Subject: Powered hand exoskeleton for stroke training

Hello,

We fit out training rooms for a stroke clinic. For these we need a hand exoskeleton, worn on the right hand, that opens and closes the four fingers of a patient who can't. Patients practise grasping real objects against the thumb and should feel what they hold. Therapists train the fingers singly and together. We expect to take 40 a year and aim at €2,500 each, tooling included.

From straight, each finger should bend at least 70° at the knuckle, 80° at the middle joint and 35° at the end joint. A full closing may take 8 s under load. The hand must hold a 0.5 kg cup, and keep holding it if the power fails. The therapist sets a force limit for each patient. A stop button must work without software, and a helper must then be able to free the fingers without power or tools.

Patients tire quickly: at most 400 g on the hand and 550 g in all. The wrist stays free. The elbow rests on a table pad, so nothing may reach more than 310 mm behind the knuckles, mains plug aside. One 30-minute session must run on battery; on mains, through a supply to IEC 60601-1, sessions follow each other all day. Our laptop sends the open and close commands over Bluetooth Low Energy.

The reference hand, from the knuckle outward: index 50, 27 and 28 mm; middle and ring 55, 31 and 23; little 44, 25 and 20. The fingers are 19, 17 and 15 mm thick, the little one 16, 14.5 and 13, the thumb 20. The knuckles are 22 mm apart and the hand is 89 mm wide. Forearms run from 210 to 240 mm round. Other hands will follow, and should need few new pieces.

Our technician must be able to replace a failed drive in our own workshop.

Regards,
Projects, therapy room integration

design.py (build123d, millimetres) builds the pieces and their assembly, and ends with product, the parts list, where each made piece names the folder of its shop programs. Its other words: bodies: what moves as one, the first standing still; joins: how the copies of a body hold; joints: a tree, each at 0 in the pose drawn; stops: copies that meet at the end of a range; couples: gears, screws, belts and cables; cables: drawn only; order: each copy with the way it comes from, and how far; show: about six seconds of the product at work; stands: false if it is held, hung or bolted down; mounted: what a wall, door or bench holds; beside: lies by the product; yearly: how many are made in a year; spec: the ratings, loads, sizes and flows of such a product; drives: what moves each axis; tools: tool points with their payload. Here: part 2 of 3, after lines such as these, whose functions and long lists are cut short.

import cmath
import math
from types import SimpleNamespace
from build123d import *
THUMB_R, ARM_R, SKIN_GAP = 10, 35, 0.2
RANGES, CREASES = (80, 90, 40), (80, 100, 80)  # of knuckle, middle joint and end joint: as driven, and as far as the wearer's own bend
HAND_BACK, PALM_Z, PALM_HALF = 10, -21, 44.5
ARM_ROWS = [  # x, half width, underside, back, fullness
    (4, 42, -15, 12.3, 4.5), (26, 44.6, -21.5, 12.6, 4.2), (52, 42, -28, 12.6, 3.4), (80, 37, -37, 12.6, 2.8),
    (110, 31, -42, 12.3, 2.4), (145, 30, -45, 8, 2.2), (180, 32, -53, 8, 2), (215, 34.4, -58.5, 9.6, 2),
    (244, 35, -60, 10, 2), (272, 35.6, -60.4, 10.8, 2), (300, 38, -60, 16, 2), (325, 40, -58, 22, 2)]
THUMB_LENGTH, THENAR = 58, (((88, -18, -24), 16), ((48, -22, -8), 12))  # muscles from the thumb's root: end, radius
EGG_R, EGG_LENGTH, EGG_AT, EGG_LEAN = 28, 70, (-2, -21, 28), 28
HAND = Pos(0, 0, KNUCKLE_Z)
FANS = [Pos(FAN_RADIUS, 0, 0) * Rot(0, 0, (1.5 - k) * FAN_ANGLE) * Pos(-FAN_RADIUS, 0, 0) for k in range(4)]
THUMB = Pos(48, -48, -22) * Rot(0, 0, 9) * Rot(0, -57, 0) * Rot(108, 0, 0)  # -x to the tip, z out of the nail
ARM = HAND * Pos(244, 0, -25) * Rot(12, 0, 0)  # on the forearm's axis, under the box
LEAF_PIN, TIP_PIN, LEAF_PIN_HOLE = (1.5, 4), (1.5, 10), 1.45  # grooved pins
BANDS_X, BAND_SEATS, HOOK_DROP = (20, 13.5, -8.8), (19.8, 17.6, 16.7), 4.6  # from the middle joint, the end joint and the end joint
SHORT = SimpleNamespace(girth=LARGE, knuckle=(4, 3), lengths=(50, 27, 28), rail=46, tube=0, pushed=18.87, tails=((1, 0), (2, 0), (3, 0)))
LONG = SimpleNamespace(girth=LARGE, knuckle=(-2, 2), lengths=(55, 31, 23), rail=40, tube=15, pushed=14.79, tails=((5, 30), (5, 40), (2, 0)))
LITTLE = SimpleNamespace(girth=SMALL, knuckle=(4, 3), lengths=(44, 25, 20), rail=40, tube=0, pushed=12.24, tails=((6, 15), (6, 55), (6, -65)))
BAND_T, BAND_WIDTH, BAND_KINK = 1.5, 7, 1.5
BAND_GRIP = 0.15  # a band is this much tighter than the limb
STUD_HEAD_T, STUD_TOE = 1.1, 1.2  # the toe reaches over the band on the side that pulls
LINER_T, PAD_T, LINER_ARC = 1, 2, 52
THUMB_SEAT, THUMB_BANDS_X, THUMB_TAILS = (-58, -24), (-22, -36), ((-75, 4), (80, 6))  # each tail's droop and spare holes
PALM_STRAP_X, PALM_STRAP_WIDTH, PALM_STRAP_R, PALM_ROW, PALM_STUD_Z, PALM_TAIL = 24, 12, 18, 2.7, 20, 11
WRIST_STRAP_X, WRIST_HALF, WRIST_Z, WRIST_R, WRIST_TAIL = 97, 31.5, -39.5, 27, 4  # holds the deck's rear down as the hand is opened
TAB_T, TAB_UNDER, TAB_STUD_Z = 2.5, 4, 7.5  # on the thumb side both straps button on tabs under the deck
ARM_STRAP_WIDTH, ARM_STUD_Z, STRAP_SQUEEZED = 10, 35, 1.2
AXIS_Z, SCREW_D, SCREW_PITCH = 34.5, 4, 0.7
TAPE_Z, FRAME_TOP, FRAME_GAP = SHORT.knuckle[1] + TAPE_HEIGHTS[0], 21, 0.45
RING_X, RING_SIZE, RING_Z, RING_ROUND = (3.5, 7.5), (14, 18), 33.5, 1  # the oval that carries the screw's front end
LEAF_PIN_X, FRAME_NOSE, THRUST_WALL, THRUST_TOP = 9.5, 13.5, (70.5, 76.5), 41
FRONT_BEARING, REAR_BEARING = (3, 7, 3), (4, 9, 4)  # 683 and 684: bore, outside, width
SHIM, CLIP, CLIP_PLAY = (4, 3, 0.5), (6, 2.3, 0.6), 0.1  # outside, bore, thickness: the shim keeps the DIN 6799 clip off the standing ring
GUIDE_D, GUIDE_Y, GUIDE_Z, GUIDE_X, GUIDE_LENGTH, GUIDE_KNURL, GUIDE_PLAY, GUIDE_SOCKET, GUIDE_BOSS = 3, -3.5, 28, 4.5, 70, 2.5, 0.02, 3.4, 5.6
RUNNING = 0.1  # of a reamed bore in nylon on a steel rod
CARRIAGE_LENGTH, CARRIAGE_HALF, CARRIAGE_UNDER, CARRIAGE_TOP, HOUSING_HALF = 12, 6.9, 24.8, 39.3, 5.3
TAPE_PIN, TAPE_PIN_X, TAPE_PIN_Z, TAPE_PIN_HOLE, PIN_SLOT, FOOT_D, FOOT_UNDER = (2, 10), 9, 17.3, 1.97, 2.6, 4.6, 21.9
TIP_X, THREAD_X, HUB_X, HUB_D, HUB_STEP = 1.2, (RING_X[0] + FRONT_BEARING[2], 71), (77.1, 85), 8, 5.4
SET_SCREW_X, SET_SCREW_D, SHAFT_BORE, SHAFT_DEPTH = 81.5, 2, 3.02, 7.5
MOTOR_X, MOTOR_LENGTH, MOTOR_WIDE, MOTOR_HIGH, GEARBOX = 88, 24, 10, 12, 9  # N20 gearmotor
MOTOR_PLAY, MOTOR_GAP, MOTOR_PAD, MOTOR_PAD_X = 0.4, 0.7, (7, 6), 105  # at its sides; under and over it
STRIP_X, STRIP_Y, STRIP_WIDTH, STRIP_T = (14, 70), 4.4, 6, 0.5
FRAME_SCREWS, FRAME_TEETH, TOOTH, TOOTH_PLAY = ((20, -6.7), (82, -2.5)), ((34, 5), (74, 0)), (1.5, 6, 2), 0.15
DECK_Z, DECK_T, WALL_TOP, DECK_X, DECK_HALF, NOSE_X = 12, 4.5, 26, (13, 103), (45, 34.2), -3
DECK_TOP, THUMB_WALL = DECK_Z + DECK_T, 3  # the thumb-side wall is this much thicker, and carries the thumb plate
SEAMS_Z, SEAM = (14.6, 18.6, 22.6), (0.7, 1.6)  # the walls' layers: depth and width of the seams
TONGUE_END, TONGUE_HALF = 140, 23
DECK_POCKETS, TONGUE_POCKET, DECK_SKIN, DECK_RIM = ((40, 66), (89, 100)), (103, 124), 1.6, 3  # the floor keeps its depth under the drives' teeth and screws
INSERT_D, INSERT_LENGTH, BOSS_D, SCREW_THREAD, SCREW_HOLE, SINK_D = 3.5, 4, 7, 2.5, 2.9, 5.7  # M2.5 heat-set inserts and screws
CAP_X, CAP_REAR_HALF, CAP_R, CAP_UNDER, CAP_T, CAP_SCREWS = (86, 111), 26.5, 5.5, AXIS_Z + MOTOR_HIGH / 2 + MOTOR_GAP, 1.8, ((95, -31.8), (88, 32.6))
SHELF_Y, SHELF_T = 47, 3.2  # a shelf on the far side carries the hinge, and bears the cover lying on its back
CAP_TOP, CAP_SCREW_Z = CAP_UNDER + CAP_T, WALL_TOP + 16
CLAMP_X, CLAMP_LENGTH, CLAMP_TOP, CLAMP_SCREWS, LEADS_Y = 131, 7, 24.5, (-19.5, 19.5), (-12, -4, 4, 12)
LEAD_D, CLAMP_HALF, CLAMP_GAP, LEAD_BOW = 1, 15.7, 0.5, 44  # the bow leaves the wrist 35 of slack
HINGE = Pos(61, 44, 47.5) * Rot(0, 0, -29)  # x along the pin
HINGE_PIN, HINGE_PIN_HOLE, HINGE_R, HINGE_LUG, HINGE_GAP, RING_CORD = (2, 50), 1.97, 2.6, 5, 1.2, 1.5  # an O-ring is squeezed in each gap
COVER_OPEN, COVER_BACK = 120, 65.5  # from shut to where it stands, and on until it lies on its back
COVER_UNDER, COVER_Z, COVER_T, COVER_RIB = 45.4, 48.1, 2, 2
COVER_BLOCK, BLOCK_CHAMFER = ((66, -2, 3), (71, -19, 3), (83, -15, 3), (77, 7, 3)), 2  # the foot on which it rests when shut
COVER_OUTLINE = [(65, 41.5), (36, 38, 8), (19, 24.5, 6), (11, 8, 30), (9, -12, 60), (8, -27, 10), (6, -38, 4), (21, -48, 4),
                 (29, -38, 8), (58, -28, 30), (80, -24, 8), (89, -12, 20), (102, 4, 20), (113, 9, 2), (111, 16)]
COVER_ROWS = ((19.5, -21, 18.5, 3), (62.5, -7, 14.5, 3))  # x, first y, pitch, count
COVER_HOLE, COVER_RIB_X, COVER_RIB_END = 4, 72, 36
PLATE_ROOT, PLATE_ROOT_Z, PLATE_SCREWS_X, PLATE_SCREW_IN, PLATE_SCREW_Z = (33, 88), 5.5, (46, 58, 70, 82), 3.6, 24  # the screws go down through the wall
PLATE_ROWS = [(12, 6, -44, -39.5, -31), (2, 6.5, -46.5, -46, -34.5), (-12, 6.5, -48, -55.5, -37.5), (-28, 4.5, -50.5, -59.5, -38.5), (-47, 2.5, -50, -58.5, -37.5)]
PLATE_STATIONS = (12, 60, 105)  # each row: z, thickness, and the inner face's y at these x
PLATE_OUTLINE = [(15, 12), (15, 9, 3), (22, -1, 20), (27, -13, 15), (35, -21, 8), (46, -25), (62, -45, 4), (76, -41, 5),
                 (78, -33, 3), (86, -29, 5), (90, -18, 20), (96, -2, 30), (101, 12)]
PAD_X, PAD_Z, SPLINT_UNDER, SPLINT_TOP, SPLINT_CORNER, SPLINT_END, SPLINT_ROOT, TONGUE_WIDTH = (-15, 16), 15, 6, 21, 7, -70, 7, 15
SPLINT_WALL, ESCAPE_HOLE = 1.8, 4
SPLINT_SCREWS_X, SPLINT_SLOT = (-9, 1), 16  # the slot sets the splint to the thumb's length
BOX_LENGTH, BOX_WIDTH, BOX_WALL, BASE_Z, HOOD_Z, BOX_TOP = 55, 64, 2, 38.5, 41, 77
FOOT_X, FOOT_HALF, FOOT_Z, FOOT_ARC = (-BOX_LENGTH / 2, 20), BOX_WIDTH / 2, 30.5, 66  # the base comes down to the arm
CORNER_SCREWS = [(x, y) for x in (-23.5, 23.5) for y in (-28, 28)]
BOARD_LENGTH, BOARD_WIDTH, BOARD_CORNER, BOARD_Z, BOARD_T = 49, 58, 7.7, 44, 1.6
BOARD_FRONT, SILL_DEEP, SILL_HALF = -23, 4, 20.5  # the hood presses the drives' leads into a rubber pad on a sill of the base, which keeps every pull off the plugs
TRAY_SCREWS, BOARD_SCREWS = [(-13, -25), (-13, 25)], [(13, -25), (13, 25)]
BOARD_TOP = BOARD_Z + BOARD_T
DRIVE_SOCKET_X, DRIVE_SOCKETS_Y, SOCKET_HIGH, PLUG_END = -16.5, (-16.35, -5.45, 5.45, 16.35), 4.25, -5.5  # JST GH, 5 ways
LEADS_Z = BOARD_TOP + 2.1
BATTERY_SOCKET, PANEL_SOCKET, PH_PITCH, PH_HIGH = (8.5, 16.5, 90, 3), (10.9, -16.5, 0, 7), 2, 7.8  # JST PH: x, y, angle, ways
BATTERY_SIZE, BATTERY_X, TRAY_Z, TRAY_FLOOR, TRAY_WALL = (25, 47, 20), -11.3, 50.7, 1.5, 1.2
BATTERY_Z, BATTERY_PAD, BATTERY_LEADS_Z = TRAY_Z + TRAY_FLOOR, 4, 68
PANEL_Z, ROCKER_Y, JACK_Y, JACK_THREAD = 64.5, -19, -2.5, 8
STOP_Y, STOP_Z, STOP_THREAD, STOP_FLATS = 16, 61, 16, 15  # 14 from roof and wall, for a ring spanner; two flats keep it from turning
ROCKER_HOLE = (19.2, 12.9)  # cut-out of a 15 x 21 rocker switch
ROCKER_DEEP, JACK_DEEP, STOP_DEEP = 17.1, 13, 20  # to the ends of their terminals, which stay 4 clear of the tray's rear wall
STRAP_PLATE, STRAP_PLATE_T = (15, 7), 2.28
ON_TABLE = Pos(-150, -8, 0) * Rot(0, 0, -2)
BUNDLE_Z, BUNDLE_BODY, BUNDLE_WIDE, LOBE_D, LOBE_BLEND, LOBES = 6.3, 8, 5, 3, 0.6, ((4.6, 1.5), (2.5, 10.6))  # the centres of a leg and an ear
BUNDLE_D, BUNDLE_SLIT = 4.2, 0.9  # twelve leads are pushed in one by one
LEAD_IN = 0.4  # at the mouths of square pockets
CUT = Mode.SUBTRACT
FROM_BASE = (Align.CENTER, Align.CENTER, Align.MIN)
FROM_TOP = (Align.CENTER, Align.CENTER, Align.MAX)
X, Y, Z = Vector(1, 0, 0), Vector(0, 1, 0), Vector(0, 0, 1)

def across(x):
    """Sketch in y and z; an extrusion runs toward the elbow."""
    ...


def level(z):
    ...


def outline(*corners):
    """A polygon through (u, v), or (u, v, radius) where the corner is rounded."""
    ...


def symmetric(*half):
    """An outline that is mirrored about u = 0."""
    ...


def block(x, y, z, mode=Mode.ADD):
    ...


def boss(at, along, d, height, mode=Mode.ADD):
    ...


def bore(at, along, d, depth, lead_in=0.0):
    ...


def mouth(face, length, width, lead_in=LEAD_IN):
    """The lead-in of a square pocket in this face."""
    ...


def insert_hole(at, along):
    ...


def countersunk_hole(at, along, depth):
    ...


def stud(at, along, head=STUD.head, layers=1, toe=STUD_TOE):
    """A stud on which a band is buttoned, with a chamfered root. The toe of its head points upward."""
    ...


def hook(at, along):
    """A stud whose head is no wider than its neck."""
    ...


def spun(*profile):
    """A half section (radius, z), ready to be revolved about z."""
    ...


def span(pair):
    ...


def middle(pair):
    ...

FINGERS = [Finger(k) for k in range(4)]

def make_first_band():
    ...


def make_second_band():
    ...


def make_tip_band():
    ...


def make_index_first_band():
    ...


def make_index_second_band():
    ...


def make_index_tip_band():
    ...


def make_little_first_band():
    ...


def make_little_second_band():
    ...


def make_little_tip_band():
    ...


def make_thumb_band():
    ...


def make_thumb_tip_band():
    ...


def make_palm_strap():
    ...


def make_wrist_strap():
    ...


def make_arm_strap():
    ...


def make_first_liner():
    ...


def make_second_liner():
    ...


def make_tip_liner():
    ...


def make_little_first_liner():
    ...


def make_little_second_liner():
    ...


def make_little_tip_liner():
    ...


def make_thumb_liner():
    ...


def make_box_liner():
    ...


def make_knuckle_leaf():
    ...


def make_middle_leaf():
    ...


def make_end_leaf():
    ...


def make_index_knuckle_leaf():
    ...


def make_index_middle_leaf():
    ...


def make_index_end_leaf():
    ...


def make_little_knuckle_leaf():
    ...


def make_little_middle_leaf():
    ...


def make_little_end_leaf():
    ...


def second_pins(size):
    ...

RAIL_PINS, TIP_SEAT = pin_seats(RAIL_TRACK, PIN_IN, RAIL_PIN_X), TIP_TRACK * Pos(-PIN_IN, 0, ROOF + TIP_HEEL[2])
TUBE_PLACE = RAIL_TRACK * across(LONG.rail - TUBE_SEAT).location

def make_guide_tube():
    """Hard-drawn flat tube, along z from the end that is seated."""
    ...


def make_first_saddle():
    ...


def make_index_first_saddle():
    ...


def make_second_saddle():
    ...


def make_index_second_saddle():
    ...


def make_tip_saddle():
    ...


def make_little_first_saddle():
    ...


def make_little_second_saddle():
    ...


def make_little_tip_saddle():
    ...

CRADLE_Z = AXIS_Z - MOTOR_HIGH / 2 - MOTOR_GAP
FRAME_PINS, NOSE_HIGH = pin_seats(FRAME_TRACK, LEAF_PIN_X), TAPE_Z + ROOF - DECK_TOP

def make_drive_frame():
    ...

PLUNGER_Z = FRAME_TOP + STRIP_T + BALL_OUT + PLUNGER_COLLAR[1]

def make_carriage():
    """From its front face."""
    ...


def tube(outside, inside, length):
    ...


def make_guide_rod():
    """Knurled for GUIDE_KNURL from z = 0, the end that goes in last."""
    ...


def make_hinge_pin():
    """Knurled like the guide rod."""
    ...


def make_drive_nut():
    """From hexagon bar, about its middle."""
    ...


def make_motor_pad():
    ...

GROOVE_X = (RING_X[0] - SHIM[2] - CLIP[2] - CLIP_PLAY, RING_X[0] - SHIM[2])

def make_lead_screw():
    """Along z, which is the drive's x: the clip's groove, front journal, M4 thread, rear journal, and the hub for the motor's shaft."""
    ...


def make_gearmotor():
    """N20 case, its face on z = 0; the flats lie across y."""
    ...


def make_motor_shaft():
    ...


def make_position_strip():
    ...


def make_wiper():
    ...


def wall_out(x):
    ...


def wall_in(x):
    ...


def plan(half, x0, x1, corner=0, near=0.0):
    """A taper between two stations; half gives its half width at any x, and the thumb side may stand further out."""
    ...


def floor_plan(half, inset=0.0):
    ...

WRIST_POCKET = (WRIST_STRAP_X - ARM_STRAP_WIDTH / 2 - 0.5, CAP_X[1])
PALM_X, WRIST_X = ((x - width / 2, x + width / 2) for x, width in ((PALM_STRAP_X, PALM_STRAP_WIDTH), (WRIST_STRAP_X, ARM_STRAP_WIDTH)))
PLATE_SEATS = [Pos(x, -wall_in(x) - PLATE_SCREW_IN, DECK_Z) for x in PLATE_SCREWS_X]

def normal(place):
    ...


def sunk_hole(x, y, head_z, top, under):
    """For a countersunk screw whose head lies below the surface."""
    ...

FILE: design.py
def make_deck():
    with BuildPart() as part:
        with BuildSketch(level(DECK_Z)):
            add(plan(wall_out, NOSE_X, DECK_X[1], 2, THUMB_WALL))
            add(plan(wall_in, NOSE_X, DECK_X[1]), mode=CUT)
        extrude(amount=WALL_TOP - DECK_Z)
        with BuildSketch(Plane.XZ):
            Polygon((NOSE_X, DECK_TOP), (DECK_X[0] - 2, WALL_TOP), (NOSE_X, WALL_TOP), align=None)
        extrude(amount=60, both=True, mode=CUT)
        for hand, out in ((-1, THUMB_WALL), (1, 0)):
            rear, front = (Vector(x, hand * (wall_out(x) + out), 0) for x in reversed(DECK_X))
            with BuildSketch(Plane(rear, x_dir=Z, z_dir=front - rear)):
                with Locations(*[(z, 0) for z in SEAMS_Z]):
                    Polygon((-SEAM[1] / 2, 0), (0, -SEAM[0]), (SEAM[1] / 2, 0), (0, SEAM[0]), align=None)
            extrude(amount=DECK_X[1] - NOSE_X + 2, mode=CUT)
        with BuildSketch(level(DECK_Z)):
            add(floor_plan(lambda x: wall_in(x) + 0.5))
        extrude(amount=DECK_T)
        with BuildSketch(level(DECK_TOP)):
            for front, rear in DECK_POCKETS:
                add(plan(lambda x: wall_in(x) - DECK_RIM, front, rear, 2))
            add(plan(lambda x: TONGUE_HALF - DECK_RIM, *TONGUE_POCKET, 2))
        extrude(amount=DECK_SKIN - DECK_T, mode=CUT)
        # The straps: hooks on the far wall, and studs on two tabs under the thumb-side wall
        block(PALM_X, (PALM_HALF - TAB_T, PALM_HALF), (DECK_Z, WALL_TOP))
        block(WRIST_POCKET, (WRIST_HALF, PALM_HALF), (DECK_Z, WALL_TOP), CUT)
        for x, half in ((PALM_X, PALM_HALF), (WRIST_X, WRIST_HALF)):
            block(x, (-half, TAB_T - half), (TAB_UNDER, DECK_Z))
        for x, half in ((PALM_STRAP_X - PALM_ROW, PALM_HALF), (PALM_STRAP_X + PALM_ROW, PALM_HALF), (WRIST_STRAP_X, WRIST_HALF)):
            stud((x, -half, TAB_STUD_Z), -Y)
            hook((x, half, PALM_STUD_Z), Y)
        # Each drive has two screws, and two blind slots for its teeth
        for fan in FANS:
            for x, y in FRAME_SCREWS:
                countersunk_hole((fan * Pos(x, y, DECK_Z)).position, Z, DECK_T)
        with Locations(*[fan * Pos(x, y, DECK_TOP) for fan in FANS for x, y in FRAME_TEETH]):
            Box(*[size + 2 * TOOTH_PLAY for size in TOOTH], align=FROM_TOP, mode=CUT)
        for place in [fan * Pos(x, y, DECK_TOP) for fan in FANS for x, y in FRAME_TEETH]:
            mouth(Plane(place), *[size + 2 * TOOTH_PLAY for size in TOOTH[:2]])
        for x, y in CAP_SCREWS:
            insert_hole((x, y, WALL_TOP), -Z)
        for y in CLAMP_SCREWS:
            boss((CLAMP_X, y, DECK_TOP), Z, BOSS_D, 3.5)
            insert_hole((CLAMP_X, y, DECK_TOP + 3.5), -Z)
        for seat in PLATE_SEATS:
            sunk_hole(seat.position.X, seat.position.Y, PLATE_SCREW_Z, WALL_TOP, DECK_Z)
    return part.part


def make_deck_liner():
    with BuildPart() as part:
        with BuildSketch():
            add(floor_plan(wall_in, 1))
            # The drives' screws stay free, so that one drive can be changed
            with Locations(*[fan * Pos(*FRAME_SCREWS[1]) for fan in FANS]):
                Circle(BOSS_D / 2, mode=CUT)
            with Locations(*[fan * Pos(FRAME_SCREWS[0][0] - BOSS_D, FRAME_SCREWS[0][1]) for fan in FANS]):
                SlotCenterToCenter(2 * BOSS_D, BOSS_D, mode=CUT)
        extrude(amount=PAD_T)
    return part.part


HINGE_LENGTH = HINGE_PIN[1]
HINGE_LUGS = ((0, HINGE_LUG), (HINGE_LENGTH - HINGE_LUG, HINGE_LENGTH))
HINGE_KNUCKLES = ((HINGE_LUG + HINGE_GAP, 2 * HINGE_LUG + 2), (HINGE_LENGTH - 2 * HINGE_LUG - 2, HINGE_LENGTH - HINGE_LUG - HINGE_GAP))
HINGE_RINGS = (HINGE_LUG + HINGE_GAP / 2, HINGE_LENGTH - HINGE_LUG - HINGE_GAP / 2)
HINGE_HIGH = HINGE.position.Z - CAP_TOP


def on_hinge(s):
    return (HINGE * Pos(s, 0, 0)).position


HINGE_WAY = on_hinge(1) - on_hinge(0)


def make_motor_cap():
    arm, (front, rear), corner = HINGE.position.X - 1.5, CAP_X, CAP_R + 0.5
    with BuildPart() as part:
        with BuildSketch(level(WALL_TOP)):
            add(outline((front, -wall_out(front) - THUMB_WALL, corner), (DECK_X[1], -DECK_HALF[1] - THUMB_WALL, corner), (rear, -CAP_REAR_HALF, corner),
                        (rear, CAP_REAR_HALF, corner), (DECK_X[1], DECK_HALF[1], corner), (front, wall_out(front), corner)))
        extrude(amount=CAP_TOP - WALL_TOP)
        fillet(part.edges().group_by(Axis.Z)[-1], CAP_R)
        # Two posts on the far wall carry the shelf
        for x in ((arm, arm + 6), (front - 2, WRIST_POCKET[0])):
            with BuildSketch(level(WALL_TOP)):
                add(outline(*[(end, wall_in(end)) for end in x], *[(end, wall_out(end)) for end in reversed(x)]))
            extrude(amount=CAP_TOP - WALL_TOP)
        with BuildSketch(level(CAP_TOP)):
            add(outline((arm, wall_in(arm)), (WRIST_POCKET[0], wall_in(WRIST_POCKET[0])), (WRIST_POCKET[0], SHELF_Y, 3), (arm, SHELF_Y)))
        extrude(amount=-SHELF_T)
        with BuildSketch(level(WALL_TOP)):
            add(plan(wall_in, arm, rear))
        extrude(amount=CAP_UNDER - WALL_TOP, mode=CUT)
        block(WRIST_POCKET, (WRIST_HALF, PALM_HALF), (WALL_TOP, CAP_TOP), CUT)  # way up for the wrist strap's tail
        for start, end in HINGE_LUGS:
            with BuildSketch(Plane(on_hinge(start), x_dir=Z.cross(HINGE_WAY), z_dir=HINGE_WAY)):
                add(symmetric((HINGE_R, -HINGE_HIGH - 1.5), (HINGE_R, HINGE_R, HINGE_R - 0.2)))
            extrude(amount=end - start)
        for s, inward in ((0, HINGE_WAY), (HINGE_LENGTH, -HINGE_WAY)):
            bore(on_hinge(s), inward, HINGE_PIN_HOLE, HINGE_LENGTH / 2, 0.3)
        for x, y in CAP_SCREWS:
            sunk_hole(x, y, CAP_SCREW_Z, CAP_TOP, WALL_TOP)
    return part.part


def make_cover():
    """Drawn shut: a plate with a rim, and the block on which it rests."""
    with BuildPart() as part:
        with BuildSketch(level(COVER_UNDER)):
            add(outline(*COVER_OUTLINE))
        extrude(amount=COVER_Z + COVER_T - COVER_UNDER)
        with BuildSketch(level(COVER_UNDER)):
            add(outline(*COVER_OUTLINE))
            offset(amount=-COVER_RIB)
        extrude(amount=COVER_Z - COVER_UNDER, mode=CUT)
        with BuildSketch(level(THRUST_TOP)):
            add(outline(*COVER_BLOCK))
        extrude(amount=COVER_Z - THRUST_TOP)
        chamfer(part.edges().group_by(Axis.Z)[0], BLOCK_CHAMFER)
        block((COVER_RIB_X, COVER_RIB_X + COVER_RIB), (0, COVER_RIB_END), (COVER_UNDER, COVER_Z))
        # It is cut away round the cap's lugs
        with Locations(HINGE):
            for ends in ((-HINGE_LUG, HINGE_KNUCKLES[0][0]), (HINGE_KNUCKLES[1][1], HINGE_LENGTH + 4 * HINGE_LUG)):
                block(ends, (-HINGE_R - 1.5, HINGE_R), (-HINGE_LUG, HINGE_LUG), CUT)
        boss(on_hinge(HINGE_KNUCKLES[0][0]), HINGE_WAY, 2 * HINGE_R, HINGE_KNUCKLES[1][1] - HINGE_KNUCKLES[0][0])
        # Between its two bearings the barrel is an open trough
        with Locations(HINGE):
            block((HINGE_KNUCKLES[0][1], HINGE_KNUCKLES[1][0]), (-HINGE_R / 2, HINGE_R), (-HINGE_R / 2, HINGE_LUG), CUT)
        for s, inward in ((HINGE_KNUCKLES[0][0], HINGE_WAY), (HINGE_KNUCKLES[1][1], -HINGE_WAY)):
            bore(on_hinge(s), inward, HINGE_PIN[0] + RUNNING, HINGE_LENGTH / 2, 0.2)
        for x, first, pitch, count in COVER_ROWS:
            with Locations(*[(x, first + k * pitch, COVER_Z) for k in range(count)]):
                Hole(COVER_HOLE / 2)
    return part.part


def make_cable_clamp():
    with BuildPart() as part:
        with BuildSketch(level(DECK_TOP + 3.5)):
            SlotCenterToCenter(span(CLAMP_SCREWS), CLAMP_LENGTH, rotation=90)
        extrude(amount=CLAMP_TOP - DECK_TOP - 3.5)
        block((-CLAMP_LENGTH / 2, CLAMP_LENGTH / 2), (-CLAMP_HALF, CLAMP_HALF), (DECK_TOP + CLAMP_GAP + PAD_T, CLAMP_TOP))
        for y in CLAMP_SCREWS:
            bore((0, y, CLAMP_TOP), -Z, SCREW_HOLE, CLAMP_TOP - DECK_TOP)
    return part.part


def make_lead_clip():
    """A round body with two legs and two ears."""
    with BuildPart() as part:
        with BuildSketch(Plane.XZ) as profile:
            with Locations((0, BUNDLE_Z)):
                Circle(BUNDLE_BODY / 2)
            for x, z in LOBES:
                for hand in (-1, 1):
                    root, tip = Vector(hand * LOBE_D / 2, BUNDLE_Z), Vector(hand * x, z)
                    SlotCenterPoint((root + tip) / 2, tip, LOBE_D)
            fillet([v for v in profile.vertices() if abs((Vector(v) - Y * BUNDLE_Z).length - BUNDLE_BODY / 2) < 0.01], LOBE_BLEND)
        extrude(amount=BUNDLE_WIDE / 2, both=True)
        fillet(part.edges().group_by(Axis.Y)[0] + part.edges().group_by(Axis.Y)[-1], LEAD_IN)
        bore((0, -BUNDLE_WIDE / 2, BUNDLE_Z), Y, BUNDLE_D, BUNDLE_WIDE)
        block((-BUNDLE_SLIT / 2, BUNDLE_SLIT / 2), (-BUNDLE_WIDE, BUNDLE_WIDE), (0, BUNDLE_Z), CUT)
    return part.part


def make_clamp_pad():
    """The leads press a quarter of its thickness into it."""
    with BuildPart() as part:
        with BuildSketch():
            RectangleRounded(CLAMP_LENGTH, 2 * CLAMP_HALF - 1, 1)
        extrude(amount=PAD_T)
    return part.part


# ---- Thumb

def on_thumb(x, y, z):
    return (THUMB * Pos(x, y, z)).position


def make_thumb_plate():
    with BuildPart() as part:
        for z, thickness, *ys in PLATE_ROWS:
            with BuildSketch(level(z)):
                with BuildLine():
                    inner = list(zip(PLATE_STATIONS, ys))
                    outer = [(x, y - thickness) for x, y in inner]
                    ThreePointArc(*outer)
                    ThreePointArc(*inner)
                    Line(outer[0], inner[0])
                    Line(outer[2], inner[2])
                make_face()
        loft()
        with BuildSketch(Plane.XZ):
            add(outline(*PLATE_OUTLINE))
        extrude(amount=80, mode=Mode.INTERSECT)
        with BuildSketch(level(PLATE_ROOT_Z)):
            add(outline(*[(x, -wall_in(x)) for x in PLATE_ROOT], *[(x, -wall_out(x) - THUMB_WALL - 1.5) for x in reversed(PLATE_ROOT)]))
        extrude(amount=DECK_Z - PLATE_ROOT_Z)
        # Room for the straps' ends and their studs
        for (front, rear), half in ((PALM_X, PALM_HALF), (WRIST_X, WRIST_HALF)):
            block((min(front, PLATE_STATIONS[0]) if half == PALM_HALF else front - 0.5, rear + 0.5), (-half - BAND_T - STUD_HEAD_T - 0.3, 0), (-DECK_Z, DECK_Z), CUT)
        # The pad on which the splint slides, between two cheeks
        with BuildSketch(Plane(THUMB * Pos(0, 0, 9))):
            half = TONGUE_WIDTH / 2 + 3.5
            add(outline((PAD_X[0], -half, 5), (PAD_X[1], -half, 9), (PAD_X[1], half, 9), (PAD_X[0], half, 5)))
        extrude(amount=SPLINT_TOP + 0.5 - 9)
        with BuildSketch(Plane(THUMB * Pos(0, 0, PAD_Z))):
            add(plan(lambda x: TONGUE_WIDTH / 2 + 0.25, 2 * PAD_X[0], PAD_X[1] - 3.5, 6))
        extrude(amount=SPLINT_TOP, mode=CUT)
        with Locations(THUMB):
            with Locations((PAD_X[0] - 0.5 - 25, 0, 0)):
                Box(50, 2 * THUMB_R + 5, 60, mode=CUT)
        bore(on_thumb(12, 0, 0), on_thumb(0, 0, 0) - on_thumb(1, 0, 0), 2 * THUMB_R + 1, 60)
        for x in SPLINT_SCREWS_X:
            bore(on_thumb(x, 0, PAD_Z), -normal(THUMB), INSERT_D, 6)
        for seat in PLATE_SEATS:
            insert_hole(seat.position, -Z)
    return part.part


def make_thumb_splint():
    shoulder, nose = PAD_X[0] - 3, SPLINT_END + THUMB_R
    with BuildPart() as part:
        half = (THUMB_R, SPLINT_UNDER, 1), (THUMB_R, SPLINT_TOP, SPLINT_CORNER)
        with BuildSketch(across(nose)):
            add(symmetric(*half))
        extrude(amount=shoulder - nose)
        # The same section, swung round, closes it in a dome
        with BuildSketch(across(nose)):
            add(outline((0, SPLINT_UNDER), *half, (0, SPLINT_TOP)))
        revolve(axis=Axis((nose, 0, 0), Z), revolution_arc=180)
        with BuildSketch(level(PAD_Z)):
            add(outline((shoulder - 2, -3), (shoulder, -TONGUE_WIDTH / 2), (SPLINT_ROOT + 2, -TONGUE_WIDTH / 2, 6),
                        (SPLINT_ROOT + 2, TONGUE_WIDTH / 2, 6), (shoulder, TONGUE_WIDTH / 2), (shoulder - 2, 3)))
            with Locations((middle(SPLINT_SCREWS_X), 0)):
                SlotOverall(SPLINT_SLOT + SCREW_HOLE, SCREW_HOLE, mode=CUT)
        extrude(amount=SPLINT_TOP - PAD_Z)
        bore((SPLINT_END - 1, 0, 0), X, 2 * (THUMB_R + LINER_T), -SPLINT_END)
        # It is hollow; the powder leaves by two holes under the liner
        with BuildSketch(across(nose)):
            add(symmetric((THUMB_R - SPLINT_WALL, SPLINT_UNDER), (THUMB_R - SPLINT_WALL, SPLINT_TOP - SPLINT_WALL, SPLINT_CORNER - SPLINT_WALL)))
            Circle(THUMB_R + LINER_T + SPLINT_WALL, mode=CUT)
        extrude(amount=shoulder - 2 * SPLINT_WALL - nose, mode=CUT)
        for x in (THUMB_SEAT[0] + 3, THUMB_SEAT[1] - 3):
            bore((x, 0, 0), Z, ESCAPE_HOLE, SPLINT_TOP - 2 * SPLINT_WALL)
        for x in THUMB_BANDS_X:
            stud((x, 0, SPLINT_TOP), Z, layers=2, toe=0)
    return part.part


# ---- Forearm box

SILL_Z = LEADS_Z - PAD_T


def make_box_base():
    front, rear = FOOT_X
    with BuildPart() as part:
        with BuildSketch(level(BASE_Z)):
            RectangleRounded(BOX_LENGTH, BOX_WIDTH, 2)
        extrude(amount=HOOD_Z - BASE_Z)
        with BuildSketch(level(FOOT_Z)):
            with Locations((middle(FOOT_X), 0)):
                RectangleRounded(span(FOOT_X), BOX_WIDTH, 2)
        extrude(amount=BASE_Z - FOOT_Z)
        # The foot is hollow from above
        with BuildSketch(across(front + 2 * SILL_DEEP)):
            add(symmetric((FOOT_HALF - INSERT_LENGTH - 2, FOOT_Z + BOX_WALL), (FOOT_HALF - INSERT_LENGTH - 2, HOOD_Z)))
            Circle(ARM_R + PAD_T + BOX_WALL, mode=CUT)
        extrude(amount=span(FOOT_X) - 2 * SILL_DEEP - BOX_WALL, mode=CUT)
        # Lips that locate the hood, bosses for the board, and the sill for the drives' leads
        inner = BOX_WIDTH / 2 - BOX_WALL - 0.25
        for hand in (-1, 1):
            block((-19.5, 19.5), (hand * (inner - 1.2), hand * inner), (HOOD_Z, HOOD_Z + 1.5))
        block((front, front + SILL_DEEP), (-SILL_HALF, SILL_HALF), (HOOD_Z, SILL_Z))
        for x, y in TRAY_SCREWS + BOARD_SCREWS:
            boss((x, y, FOOT_Z), Z, BOSS_D, BOARD_Z - FOOT_Z)
            insert_hole((x, y, BOARD_Z), -Z)
        bore((-BOX_LENGTH / 2, 0, 0), X, 2 * (ARM_R + PAD_T), BOX_LENGTH)
        for x, y in CORNER_SCREWS:
            bore((x, y, BASE_Z), -Z, SINK_D, BASE_Z - FOOT_Z)
            countersunk_hole((x, y, BASE_Z), Z, HOOD_Z - BASE_Z)
        # The strap's plate seats on two pads; its free end hooks on the far side
        insert_hole((0, -FOOT_HALF, ARM_STUD_Z), Y)
        for hand in (-1, 1):
            block((hand * (ARM_STRAP_WIDTH / 2 + 0.3), hand * STRAP_PLATE[0] / 2), (-FOOT_HALF - STRAP_SQUEEZED, -FOOT_HALF),
                  (ARM_STUD_Z - STRAP_PLATE[1] / 2, ARM_STUD_Z + STRAP_PLATE[1] / 2))
        hook((0, FOOT_HALF, ARM_STUD_Z), Y)
    return part.part


def make_sill_pad():
    """The leads press a quarter of its thickness into it."""
    with BuildPart() as part:
        with BuildSketch():
            RectangleRounded(SILL_DEEP, 2 * SILL_HALF, 0.5)
        extrude(amount=PAD_T)
    return part.part


def double_d(d, flats):
    with BuildSketch() as sketch:
        Circle(d / 2)
        Rectangle(flats, d, mode=Mode.INTERSECT)
    return sketch.sketch


def make_box_hood():
    rear = BOX_LENGTH / 2
    with BuildPart() as part:
        with BuildSketch(level(HOOD_Z)):
            RectangleRounded(BOX_LENGTH, BOX_WIDTH, 2)
        extrude(amount=BOX_TOP - HOOD_Z)
        fillet(part.edges().group_by(Axis.Z)[-1], 1)
        with BuildSketch(level(HOOD_Z)):
            RectangleRounded(BOX_LENGTH - 2 * BOX_WALL, BOX_WIDTH - 2 * BOX_WALL, 1)
        extrude(amount=BOX_TOP - BOX_WALL - HOOD_Z, mode=CUT)
        for x, y in CORNER_SCREWS:
            boss((x, y, HOOD_Z), Z, BOSS_D, 8)
            bore((x, y, HOOD_Z), Z, INSERT_D, INSERT_LENGTH + 2.5)
        # The base's sill fills this notch, but for a slit for the drives' leads
        block((-rear, BOX_WALL - rear), (-SILL_HALF - 0.25, SILL_HALF + 0.25), (HOOD_Z, LEADS_Z + LEAD_D / 2), CUT)
        with BuildSketch(across(rear)):
            with Locations((ROCKER_Y, PANEL_Z)):
                Rectangle(*ROCKER_HOLE)
            with Locations((JACK_Y, PANEL_Z)):
                Circle(JACK_THREAD / 2 + 0.15)
            with Locations((STOP_Y, STOP_Z)):
                add(double_d(STOP_THREAD + 0.3, STOP_FLATS + 0.3))
        extrude(amount=-BOX_WALL, mode=CUT)
        mouth(Plane((rear, ROCKER_Y, PANEL_Z), x_dir=Y, z_dir=X), *ROCKER_HOLE)
    return part.part

def make_battery_tray():
    length, width, high = BATTERY_SIZE
    front, rear = BATTERY_X - length / 2 - 0.3, BATTERY_X + length / 2 + 0.3
    with BuildPart() as part:
        with BuildSketch(level(TRAY_Z)):
            with Locations((BATTERY_X, 0)):
                RectangleRounded(rear - front + 2 * TRAY_WALL, width + 1 + 2 * TRAY_WALL, 1)
        extrude(amount=TRAY_FLOOR + high + 1)
        # The rear wall stays full height, between the pack and the panel's terminals
        block((front - TRAY_WALL, rear - 3), (-width, width), (TRAY_Z + 7, BOX_TOP), CUT)
        for x, y in TRAY_SCREWS:
            boss((x, y, BOARD_TOP), Z, 7.6, BATTERY_Z - BOARD_TOP)
            bore((x, y, BOARD_TOP), Z, SCREW_HOLE, 3)
            bore((x, y, BOARD_TOP + 2.4), Z, 5.4, 20)
        block((front, rear), (-width / 2 - 0.5, width / 2 + 0.5), (BATTERY_Z, BOX_TOP), CUT)
        for x, y in CORNER_SCREWS[:2]:
            bore((x, y, BOARD_TOP), Z, BOSS_D + 1, 20)  # way for the hood's bosses
        block((rear - 4, rear + TRAY_WALL), (width / 2 - 6, width), (BATTERY_LEADS_Z - 3, BOX_TOP), CUT)  # way out for the battery's leads
    return part.part


def make_battery_pad():
    with BuildPart() as part:
        with BuildSketch():
            RectangleRounded(BATTERY_SIZE[0] - 6, BATTERY_SIZE[1] - 10, 3)
        extrude(amount=BATTERY_PAD)
    return part.part


def make_strap_plate():
    with BuildPart() as part:
        with BuildSketch():
            RectangleRounded(*STRAP_PLATE, 2)
            Circle(SCREW_HOLE / 2, mode=CUT)
        extrude(amount=STRAP_PLATE_T)
    return part.part


def board_outline(inset=0.0):
    rear, half, corner = BOARD_LENGTH / 2, BOARD_WIDTH / 2, BOARD_CORNER + inset / 2
    upper = [(rear - inset, half - corner), (rear - corner, half - inset), (corner - rear, half - inset), (BOARD_FRONT + inset, half - corner + BOARD_FRONT + rear)]
    return [*upper, *[(x, -y) for x, y in reversed(upper)]]


def make_controller_board():
    with BuildPart() as part:
        with BuildSketch():
            add(outline(*board_outline()))
            with Locations(*TRAY_SCREWS, *BOARD_SCREWS):
                Circle(2.7 / 2, mode=CUT)
        extrude(amount=BOARD_T)
    return part.part


# ---- Bought parts

def make_battery():
    with BuildPart() as part:
        Box(*BATTERY_SIZE, align=FROM_BASE)
        fillet(part.edges().filter_by(Axis.Y), 2)
    return part.part


def make_drive_socket():
    """JST SM05B-GHS-TB, its mouth toward -x."""
    with BuildPart() as part:
        block((-2.45, 1.6), (-4.75, 4.75), (0, SOCKET_HIGH))
        block((-2.45, 0.8), (-3.75, 3.75), (0.6, 3.6), CUT)
    return part.part


def make_drive_plug():
    """JST GHR-05V-S, with its latch."""
    with BuildPart() as part:
        block((PLUG_END, 0.8), (-3.77, 3.77), (0.6, 3.6))
        block((PLUG_END, -2.8), (-1.8, 1.8), (3.6, 4.6))
    return part.part


def ph_socket(ways):
    """JST PH, upright."""
    half = (ways - 1) * PH_PITCH / 2
    with BuildPart() as part:
        Box(2 * half + 3.9, 4.5, 6, align=FROM_BASE)
        block((-half - 1.4, half + 1.4), (-1.7, 1.7), (1.5, 6), CUT)
    return part.part


def ph_plug(ways):
    half = (ways - 1) * PH_PITCH / 2
    with BuildPart() as part:
        block((-half - 1.42, half + 1.42), (-1.7, 1.7), (1.5, 6))
        block((-half - 1.9, half + 1.9), (-2.2, 2.2), (6, PH_HIGH))
    return part.part


def make_power_switch():
    with BuildPart() as part:
        Box(21, 15, 2, align=FROM_BASE)
        Box(19, 12.7, 11, align=FROM_TOP)
        with BuildSketch(Plane.XZ):
            Polygon((-8.3, 2), (8.3, 2), (8.3, 5), (0, 3.1), (-8.3, 3), align=None)
        extrude(amount=5, both=True)
        with BuildSketch(Plane.XZ):  # spring clips
            Polygon((-10, -BOX_WALL), (-9.4, -7), (9.4, -7), (10, -BOX_WALL), align=None)
        extrude(amount=2.5, both=True)
        with Locations((-3.5, 0, -11), (3.5, 0, -11)):
            Box(0.8, 4.8, ROCKER_DEEP - 11, align=FROM_TOP)
    return part.part


def make_charging_socket():
    with BuildPart() as part:
        revolve(spun((0, -JACK_DEEP), (3.25, -JACK_DEEP), (3.25, -8), (JACK_THREAD / 2, -8), (JACK_THREAD / 2, 0), (5, 0), (5, 2), (2.8, 2),
                     (2.8, -7), (1, -7), (1, 1), (0, 1)), Axis.Z)
    return part.part


def make_stop_button():
    with BuildPart() as part:
        revolve(spun((0, -15), (7.2, -15), (7.2, -8), (STOP_THREAD / 2, -8), (STOP_THREAD / 2, 0), (9, 0), (9, 1.5), (6, 1.5),
                     (6, 4), (9, 4), (9, 7, 2), (0, 7)), Axis.Z)
        for hand in (-1, 1):
            block((hand * STOP_FLATS / 2, hand * STOP_THREAD), (-5, 5), (-8, 0), CUT)
        with Locations(*[(x, y, -15) for x in (-3, 3) for y in (-3, 3)]):
            Box(2.8, 0.5, STOP_DEEP - 15, align=FROM_TOP)
    return part.part


def screw(d, length, head, high, sunk=False):
    """Pan head with a cross recess, or countersunk head with a hexagon socket."""
    r, tip = d / 2, 0.12 * d
    top = [(r, -high), (head / 2, 0), (0, 0)] if sunk else [(r, 0), (head / 2, 0), (head / 2, high, 0.55 * high), (0, high)]
    with BuildPart() as part:
        revolve(spun((0, -length), (r - tip, -length), (r, tip - length), *top), Axis.Z)
        with BuildSketch(level(0 if sunk else high)):
            if sunk:
                RegularPolygon(0.3 * d, 6, major_radius=False)
            else:
                Rectangle(d, d / 4)
                Rectangle(d / 4, d)
        extrude(amount=-0.6 * high, mode=CUT)
    return part.part


def nut(d, flats, high):
    with BuildPart() as part:
        with BuildSketch():
            RegularPolygon(flats / 2, 6, major_radius=False)
        extrude(amount=high)
        Hole(d / 2)
    return part.part


def dowel(d, length):
    with BuildPart() as part:
        Cylinder(d / 2, length, align=FROM_BASE)
        chamfer(part.edges().filter_by(GeomType.CIRCLE), 0.2)
    return part.part


def make_clip():
    """DIN 6799, open toward +x."""
    outside, groove, thickness = CLIP
    with BuildPart() as part:
        with BuildSketch():
            Circle(outside / 2)
            Circle(groove / 2, mode=CUT)
            Polygon((0, -0.95), (1.2, -0.95), (3, -1.3), (3, 1.3), (1.2, 0.95), (0, 0.95), align=None, mode=CUT)
        extrude(amount=thickness)
    return part.part


def make_friction_ring():
    with BuildPart() as part:
        Torus((HINGE_PIN[0] + RING_CORD) / 2, RING_CORD / 2)
    return part.part


def grub_screw(length):
    with BuildPart() as part:
        Cylinder(SET_SCREW_D / 2, length, align=FROM_TOP)
        with BuildSketch():
            RegularPolygon(0.45, 6, major_radius=False)
        extrude(amount=-0.4 * length, mode=CUT)
    return part.part


def bearing_ring(size, outer):
    inside, outside, width = size
    a, b, c, d = inside / 2, inside / 2 + (outside - inside) / 6.25, outside / 2 - (outside - inside) / 6.25, outside / 2
    shielded = [(c, 0), (d, 0), (d, width), (c, width), (c, width - 0.3), (b + 0.05, width - 0.3), (b + 0.05, 0.3), (c, 0.3)]
    with BuildPart() as part:
        revolve(spun(*(shielded if outer else [(a, 0), (b, 0), (b, width), (a, width)])), Axis.Z)
    return part.part


# ---- The wearer's hand and what it holds

def oval(x, half, under, back, fullness):
    turns = [k * math.tau / 24 for k in range(24)]
    full = lambda v: math.copysign(abs(v) ** (2 / fullness), v) if abs(v) > 1e-9 else 0
    points = [(x, half * full(math.cos(t)), (back + under) / 2 + (back - under) / 2 * full(math.sin(t))) for t in turns]
    return Face(Wire(Edge.make_spline(points, periodic=True, parameters=list(range(25)))))


def crease(reach, bend):
    """The wedge under a joint that lets it bend."""
    slope = math.tan(math.radians(bend / 2 + 1.5))
    return outline((0, 0), (-reach * slope, -reach), (reach * slope, -reach))


def dent(x, half, under, corner):
    """Where the flesh gives under a strap."""
    with BuildSketch(across(x)) as sketch:
        Rectangle(120, 90)
        add(symmetric((half + BAND_GRIP, under - BAND_GRIP, corner), (half + BAND_GRIP, 45)), mode=CUT)
    return sketch.sketch


def make_hand():
    with BuildPart() as part:
        loft([oval(*row) for row in ARM_ROWS])
        block((0, TONGUE_END), (-50, 50), (HAND_BACK, 20), CUT)
        for fan, f in zip(FANS, FINGERS):
            knuckle = fan * Pos(f.size.knuckle[0], 0, f.size.knuckle[1])
            with BuildSketch(Plane(knuckle * Rot(90, 0, 0))):
                Polygon((0, 0), (11.5, -13), (11.5, -40), (-5, -40), (-5, 15), (0, 15), align=None)
            extrude(amount=14, both=True, mode=CUT)
            with Locations(knuckle):
                Sphere(f.girth.balls[0] + SKIN_GAP, mode=CUT)
        # The flesh gives under the thumb plate's root and the deck's tabs
        with BuildSketch(level(TAB_UNDER - SKIN_GAP)):
            add(outline(*[(x, SKIN_GAP - wall_in(x)) for x in (PALM_X[0] - 1, DECK_X[1])], (DECK_X[1], -60), (PALM_X[0] - 1, -60)))
        extrude(amount=DECK_Z, mode=CUT)
        extrude(dent(PALM_STRAP_X, PALM_HALF, PALM_Z, PALM_STRAP_R), PALM_STRAP_WIDTH / 2 + 0.3, both=True, mode=CUT)
        with BuildSketch(Plane(THUMB)):
            add(outline((THUMB_R, 0), (THUMB_R, THUMB_R, THUMB_R - 0.1), (-THUMB_LENGTH - THUMB_R, THUMB_R, THUMB_R - 0.1), (-THUMB_LENGTH - THUMB_R, 0)))
        revolve(axis=Axis(THUMB.position, Plane(THUMB).x_dir))
        for (end, radius), root in zip(THENAR, (on_thumb(-6, 0, -2), on_thumb(-9, 0, 0))):
            with Locations(Plane(root, z_dir=Vector(end) - root)):
                Cone(THUMB_R - 2.5, radius, (Vector(end) - root).length, align=FROM_BASE)
        extrude(dent(WRIST_STRAP_X, WRIST_HALF, WRIST_Z, WRIST_R), ARM_STRAP_WIDTH / 2 + 0.3, both=True, mode=CUT)
    return part.part


def phalanx(length, radius, ball, bend, next_ball=0.0, next_bend=0):
    with BuildPart() as part:
        end = [(-length + 6, radius), (-length + 3, next_ball - 0.8), (-length + 3, 0)] if next_ball else [(-length, radius, radius - 0.1), (-length, 0)]
        with BuildSketch():
            add(outline((0, 0), (0, radius), *end))
        revolve(axis=Axis.X)
        with BuildSketch(Plane.XZ):
            add(crease(12, bend))
            if next_ball:
                with Locations((-length, 0)):
                    add(crease(12, next_bend))
        extrude(amount=12, both=True, mode=CUT)
        Sphere(ball, rotation=(90, 0, 0))
        if next_ball:
            with Locations((-length, 0, 0)):
                Sphere(next_ball + SKIN_GAP, rotation=(90, 0, 0), mode=CUT)
    return part.part


def make_egg():
    with BuildPart() as part:
        with BuildSketch(Plane.XZ):
            with BuildLine():
                CenterArc((0, 0), EGG_R, -90, 90)
                Spline((EGG_R, 0), (0.72 * EGG_R, 0.66 * (EGG_LENGTH - EGG_R)), (0, EGG_LENGTH - EGG_R), tangents=((0, 1), (-1, 0)))
                Line((0, EGG_LENGTH - EGG_R), (0, -EGG_R))
            make_face()
        revolve(axis=Axis.Z)
    return part.part


def phalanges(size):
    (r1, r2, r3), (knuckle_ball, middle_ball, end_ball), (first, second, third) = size.girth.radii, size.girth.balls, size.lengths
    return (phalanx(first, r1, knuckle_ball, CREASES[0], middle_ball, CREASES[1]),
            phalanx(second, r2, middle_ball, CREASES[1], end_ball, CREASES[2]), phalanx(third, r3, end_ball, CREASES[2]))


# ---- Places of the fasteners and of the box's parts

UPSIDE_DOWN = Rot(180, 0, 0)
COVER = HAND * HINGE * Rot(-COVER_OPEN, 0, 0) * HINGE.inverse()
FRAME_SEATS = [f.plane * Pos(x, y, DECK_TOP) * UPSIDE_DOWN for f in FINGERS for x, y in FRAME_SCREWS]
CAP_SEATS = [HAND * Pos(x, y, WALL_TOP) for x, y in CAP_SCREWS]
CLAMP_SEATS = [HAND * Pos(CLAMP_X, y, DECK_TOP + 3.5) for y in CLAMP_SCREWS]
SPLINT_SEATS = [HAND * THUMB * Pos(x, 0, PAD_Z) for x in SPLINT_SCREWS_X]
BOARD_SEATS = [ARM * Pos(x, y, BOARD_Z) for x, y in TRAY_SCREWS + BOARD_SCREWS]
HOOD_SEATS = [ARM * Pos(x, y, HOOD_Z) * UPSIDE_DOWN for x, y in CORNER_SCREWS]
STRAP_SEAT = ARM * Pos(0, -FOOT_HALF, ARM_STUD_Z) * Rot(90, 0, 0)
INSERT_SEATS = [*FRAME_SEATS, *CAP_SEATS, *CLAMP_SEATS, *[HAND * seat for seat in PLATE_SEATS], *SPLINT_SEATS, *BOARD_SEATS, *HOOD_SEATS, STRAP_SEAT]
DRIVE_SOCKETS = [ARM * Pos(DRIVE_SOCKET_X, y, BOARD_TOP) for y in DRIVE_SOCKETS_Y]
BATTERY_SEAT, PANEL_SEAT = (ARM * Pos(x, y, BOARD_TOP) * Rot(0, 0, angle) for x, y, angle, _ in (BATTERY_SOCKET, PANEL_SOCKET))


def above(seats, height):
    return [seat * Pos(0, 0, height) for seat in seats]


def panel(y, depth=0.0, z=PANEL_Z):
    """On the hood's rear face, z outward."""
    return ARM * Pos(BOX_LENGTH / 2 - depth, y, z) * Rot(0, 90, 90)


if __name__ == "__main__":
    INDEX, PINKIE, INNER, THREE = FINGERS[0], FINGERS[3], FINGERS[1:3], FINGERS[:3]
    short_phalanges, long_phalanges, little_phalanges = (phalanges(size) for size in (SHORT, LONG, LITTLE))
    on_seat = lambda f, k: f.bands[k] * Pos(f.girth.liners[0] / 2 + 1 - BANDS_X[0] if k == 0 else 0, 0, 0)
    on_pin = lambda f, k: f.pins[k][0] * Rot(0, 0, -90)
    leaf_pin_seats = lambda f: [place * seat for place, seats in ((f.plane, FRAME_PINS), (f.rail, RAIL_PINS[::-1]), (f.second, second_pins(f.size))) for seat in seats]
    motor_pad, shim, clip = make_motor_pad(), tube(*SHIM), make_clip()
    frame, carriage, drive_nut, lead_screw, guide_rod = make_drive_frame(), make_carriage(), make_drive_nut(), make_lead_screw(), make_guide_rod()
    gearmotor, motor_shaft, strip, wiper, set_screw = make_gearmotor(), make_motor_shaft(), make_position_strip(), make_wiper(), grub_screw(3)
    front_outer, front_inner, rear_outer, rear_inner = (bearing_ring(size, outer) for size in (FRONT_BEARING, REAR_BEARING) for outer in (True, False))
    first, second, tip, guide_tube = make_first_saddle(), make_second_saddle(), make_tip_saddle(), make_guide_tube()
    first_band, second_band, tip_band = make_first_band(), make_second_band(), make_tip_band()
    first_liner, second_liner, tip_liner = make_first_liner(), make_second_liner(), make_tip_liner()
    knuckle_leaf, middle_leaf, end_leaf = make_knuckle_leaf(), make_middle_leaf(), make_end_leaf()
    leaf_pin, tip_pin, tape_pin = dowel(*LEAF_PIN), dowel(*TIP_PIN), dowel(*TAPE_PIN)
    sunk_screw, plate_screw, cap_screw = (screw(SCREW_THREAD, length, 5.6, 1.55, True) for length in (8, 16, 20))
    short_screw, pan_screw, splint_screw = (screw(SCREW_THREAD, length, 5, 2.1) for length in (6, 8, 10))
    insert, friction_ring = tube(INSERT_D, SCREW_THREAD, INSERT_LENGTH), make_friction_ring()
    drive_socket, drive_plug = make_drive_socket(), make_drive_plug()
    assembly = Compound(children=[
        HAND * make_hand(),  # Hand-1
        INDEX.first * short_phalanges[0],  # Index first phalanx-1
        INDEX.second * short_phalanges[1],  # Index second phalanx-1
        INDEX.third * short_phalanges[2],  # Index third phalanx-1
        *[f.first * long_phalanges[0] for f in INNER],  # First phalanx
        *[f.second * long_phalanges[1] for f in INNER],  # Second phalanx
        *[f.third * long_phalanges[2] for f in INNER],  # Third phalanx
        PINKIE.first * little_phalanges[0],  # Little first phalanx-1
        PINKIE.second * little_phalanges[1],  # Little second phalanx-1
        PINKIE.third * little_phalanges[2],  # Little third phalanx-1
        Pos(*EGG_AT) * Rot(0, EGG_LEAN, 0) * make_egg(),  # Egg-1
        HAND * make_deck(),  # Deck-1
        HAND * Pos(0, 0, HAND_BACK) * make_deck_liner(),  # Deck liner-1
        HAND * Pos(PALM_STRAP_X, 0, 0) * make_palm_strap(),  # Palm strap-1
        HAND * Pos(WRIST_STRAP_X, 0, 0) * make_wrist_strap(),  # Wrist strap-1
        HAND * make_motor_cap(),  # Motor cap-1
        COVER * make_cover(),  # Cover-1
        HAND * HINGE * Pos(HINGE_LENGTH, 0, 0) * Rot(0, -90, 0) * make_hinge_pin(),  # Hinge pin-1
        *[HAND * HINGE * Pos(s, 0, 0) * Rot(0, 90, 0) * friction_ring for s in HINGE_RINGS],  # Friction ring
        HAND * Pos(CLAMP_X, 0, 0) * make_cable_clamp(),  # Cable clamp-1
        HAND * Pos(CLAMP_X, 0, DECK_TOP + CLAMP_GAP) * make_clamp_pad(),  # Clamp pad-1
        ON_TABLE * make_lead_clip(),  # Lead clip-1
        *[f.plane * frame for f in FINGERS],  # Drive frame
        *[f.carriage * carriage for f in FINGERS],  # Carriage
        *[f.carriage * Pos(CARRIAGE_LENGTH / 2, 0, AXIS_Z) * Rot(0, 90, 0) * drive_nut for f in FINGERS],  # Drive nut
        *[f.carriage * Pos(TAPE_PIN_X, 0, TAPE_PIN_Z) * tape_pin for f in FINGERS],  # Tape pin
        *[f.carriage * Pos(TAPE_PIN_X, STRIP_Y, PLUNGER_Z) * wiper for f in FINGERS],  # Wiper
        *[f.plane * Pos(middle(STRIP_X), STRIP_Y, FRAME_TOP) * strip for f in FINGERS],  # Position strip
        *[f.on_axis(GUIDE_X, GUIDE_Y, GUIDE_Z) * guide_rod for f in FINGERS],  # Guide rod
        *[f.on_axis(0) * lead_screw for f in FINGERS],  # Lead screw
        *[f.on_axis(RING_X[0]) * front_outer for f in FINGERS],  # Front outer ring
        *[f.on_axis(RING_X[0]) * front_inner for f in FINGERS],  # Front inner ring
        *[f.on_axis(THRUST_WALL[1] - REAR_BEARING[2]) * rear_outer for f in FINGERS],  # Rear outer ring
        *[f.on_axis(THRUST_WALL[1] - REAR_BEARING[2]) * rear_inner for f in FINGERS],  # Rear inner ring
        *[f.on_axis(RING_X[0]) * shim for f in FINGERS],  # Shim
        *[f.on_axis(GROOVE_X[1] - CLIP[2]) * clip for f in FINGERS],  # Clip
        *[f.plane * Pos(MOTOR_PAD_X, 0, z) * motor_pad for z in (CRADLE_Z, CAP_UNDER - LINER_T) for f in FINGERS],  # Motor pad
        *[f.on_axis(MOTOR_X) * gearmotor for f in FINGERS],  # Gearmotor
        *[f.on_axis(MOTOR_X) * motor_shaft for f in FINGERS],  # Motor shaft
        *[f.plane * Pos(SET_SCREW_X, 0, AXIS_Z + HUB_D / 2) * set_screw for f in FINGERS],  # Set screw
        INDEX.rail * make_index_first_saddle(),  # Index first saddle-1
        *[f.rail * first for f in INNER],  # First saddle
        *[f.rail * TUBE_PLACE * guide_tube for f in INNER],  # Guide tube
        INDEX.second * make_index_second_saddle(),  # Index second saddle-1
        *[f.second * second for f in INNER],  # Second saddle
        *[f.third * tip for f in THREE],  # Tip saddle
        PINKIE.rail * make_little_first_saddle(),  # Little first saddle-1
        PINKIE.second * make_little_second_saddle(),  # Little second saddle-1
        PINKIE.third * make_little_tip_saddle(),  # Little tip saddle-1
        on_pin(INDEX, 0) * make_index_knuckle_leaf(),  # Index knuckle leaf-1
        on_pin(INDEX, 1) * make_index_middle_leaf(),  # Index middle leaf-1
        on_pin(INDEX, 2) * make_index_end_leaf(),  # Index end leaf-1
        *[on_pin(f, 0) * knuckle_leaf for f in INNER],  # Knuckle leaf
        *[on_pin(f, 1) * middle_leaf for f in INNER],  # Middle leaf
        *[on_pin(f, 2) * end_leaf for f in INNER],  # End leaf
        on_pin(PINKIE, 0) * make_little_knuckle_leaf(),  # Little knuckle leaf-1
        on_pin(PINKIE, 1) * make_little_middle_leaf(),  # Little middle leaf-1
        on_pin(PINKIE, 2) * make_little_end_leaf(),  # Little end leaf-1
        *[seat * UPSIDE_DOWN * leaf_pin for f in FINGERS for seat in leaf_pin_seats(f)],  # Leaf pin
        *[f.third * TIP_SEAT * UPSIDE_DOWN * tip_pin for f in FINGERS],  # Tip pin
        *[on_seat(f, 0) * first_liner for f in THREE],  # First liner
        *[on_seat(f, 1) * second_liner for f in THREE],  # Second liner
        *[on_seat(f, 2) * tip_liner for f in THREE],  # Tip liner
        on_seat(PINKIE, 0) * make_little_first_liner(),  # Little first liner-1
        on_seat(PINKIE, 1) * make_little_second_liner(),  # Little second liner-1
        on_seat(PINKIE, 2) * make_little_tip_liner(),  # Little tip liner-1
        INDEX.bands[0] * make_index_first_band(),  # Index first band-1
        INDEX.bands[1] * make_index_second_band(),  # Index second band-1
        INDEX.bands[2] * make_index_tip_band(),  # Index tip band-1
        *[f.bands[0] * first_band for f in INNER],  # First band
        *[f.bands[1] * second_band for f in INNER],  # Second band
        *[f.bands[2] * tip_band for f in INNER],  # Tip band
        PINKIE.bands[0] * make_little_first_band(),  # Little first band-1
        PINKIE.bands[1] * make_little_second_band(),  # Little second band-1
        PINKIE.bands[2] * make_little_tip_band(),  # Little tip band-1
        HAND * make_thumb_plate(),  # Thumb plate-1
        HAND * THUMB * make_thumb_splint(),  # Thumb splint-1
        HAND * THUMB * Pos(middle(THUMB_SEAT), 0, 0) * make_thumb_liner(),  # Thumb liner-1
        HAND * THUMB * Pos(THUMB_BANDS_X[0], 0, 0) * Rot(0, 0, 180) * make_thumb_band(),  # Thumb band-1
        HAND * THUMB * Pos(THUMB_BANDS_X[1], 0, 0) * make_thumb_tip_band(),  # Thumb tip band-1
        ARM * make_box_base(),  # Box base-1
        ARM * make_box_hood(),  # Box hood-1
        ARM * Pos(middle(FOOT_X), 0, 0) * make_box_liner(),  # Box liner-1
        ARM * make_arm_strap(),  # Arm strap-1
        STRAP_SEAT * Pos(0, 0, STRAP_SQUEEZED) * make_strap_plate(),  # Strap plate-1
        ARM * Pos(0, 0, BOARD_Z) * make_controller_board(),  # Controller board-1
        ARM * make_battery_tray(),  # Battery tray-1
        ARM * Pos(BATTERY_X, 0, BATTERY_Z) * make_battery(),  # Battery-1
        ARM * Pos(BATTERY_X, 0, BOX_TOP - BOX_WALL - BATTERY_PAD) * make_battery_pad(),  # Battery pad-1
        *[place * drive_socket for place in DRIVE_SOCKETS],  # Drive socket
        *[place * drive_plug for place in DRIVE_SOCKETS],  # Drive plug
        ARM * Pos(FOOT_X[0] + SILL_DEEP / 2, 0, SILL_Z) * make_sill_pad(),  # Sill pad-1
        BATTERY_SEAT * ph_socket(BATTERY_SOCKET[3]),  # Battery socket-1
        BATTERY_SEAT * ph_plug(BATTERY_SOCKET[3]),  # Battery plug-1
        PANEL_SEAT * ph_socket(PANEL_SOCKET[3]),  # Panel socket-1
        PANEL_SEAT * ph_plug(PANEL_SOCKET[3]),  # Panel plug-1
        panel(ROCKER_Y) * make_power_switch(),  # Power switch-1
        panel(JACK_Y) * make_charging_socket(),  # Charging socket-1
        panel(JACK_Y, BOX_WALL) * UPSIDE_DOWN * nut(JACK_THREAD, 10, 2),  # Socket nut-1
        panel(STOP_Y, 0, STOP_Z) * make_stop_button(),  # Stop button-1
        panel(STOP_Y, BOX_WALL, STOP_Z) * UPSIDE_DOWN * nut(STOP_THREAD, 18, 2.5),  # Button nut-1
        *[seat * insert for seat in INSERT_SEATS],  # Insert
        *[place * sunk_screw for place in above(FRAME_SEATS, DECK_T)],  # Countersunk screw
        *[HAND * place * plate_screw for place in above(PLATE_SEATS, PLATE_SCREW_Z - DECK_Z)],  # Plate screw
        *[place * sunk_screw for place in above(HOOD_SEATS, HOOD_Z - BASE_Z)],  # Countersunk screw
        *[place * cap_screw for place in above(CAP_SEATS, CAP_SCREW_Z - WALL_TOP)],  # Cap screw
        *[place * pan_screw for place in above(CLAMP_SEATS, CLAMP_TOP - DECK_TOP - 3.5)],  # Pan screw
        *[place * splint_screw for place in above(SPLINT_SEATS, SPLINT_TOP - PAD_Z)],  # Splint screw
        *[place * pan_screw for place in above(BOARD_SEATS[:2], BOARD_T + 2.4)],  # Pan screw
        *[place * short_screw for place in above(BOARD_SEATS[2:], BOARD_T)],  # Short screw
        STRAP_SEAT * Pos(0, 0, STRAP_SQUEEZED + STRAP_PLATE_T) * short_screw,  # Short screw-3
    ])


# ---- The product

def at(place, x=0.0, y=0.0, z=0.0):
    return [round(v, 4) for v in (place * Pos(x, y, z)).position]


def way(place, x=0.0, y=0.0, z=0.0):
    return [round(v, 6) for v in ((place * Pos(x, y, z)).position - place.position).normalized()]


def put(copies, place=Location(), toward=(0, 0, 1), travel=30):
    return {"put": [copies] if isinstance(copies, str) else copies, "from": way(place, *toward), "travel": travel}


def wrap(copy, place=Location(), toward=(0, 0, 1)):
    return {**put(copy, place, toward), "in_place": "tied"}


def made(name, material, finish):
    return {"folder": name.lower().replace(" ", "_"), "material": material, "finish": finish}


def thread(male, d, pitch, start, end):
    return {"male": male, "d": d, "pitch": pitch, "from": list(start), "to": list(end)}


def prop(name, finish, grams):
    return {"bought": name, "prop": True, "finish": finish, "material": "foam", "grams": grams}


BLACK, SKIN, JOINTED_HAND, MOTOR = "#1d1e20 plastic", "#d9a07c plastic", "jointed training hand with forearm, right", "N20 DC gear motor 6 V 2 W, 30:1, 1000 rpm"
PARTS, PHALANGES, LEAVES = ("First", "Second", "Tip"), ("First phalanx", "Second phalanx", "Third phalanx"), ("Knuckle leaf", "Middle leaf", "End leaf")
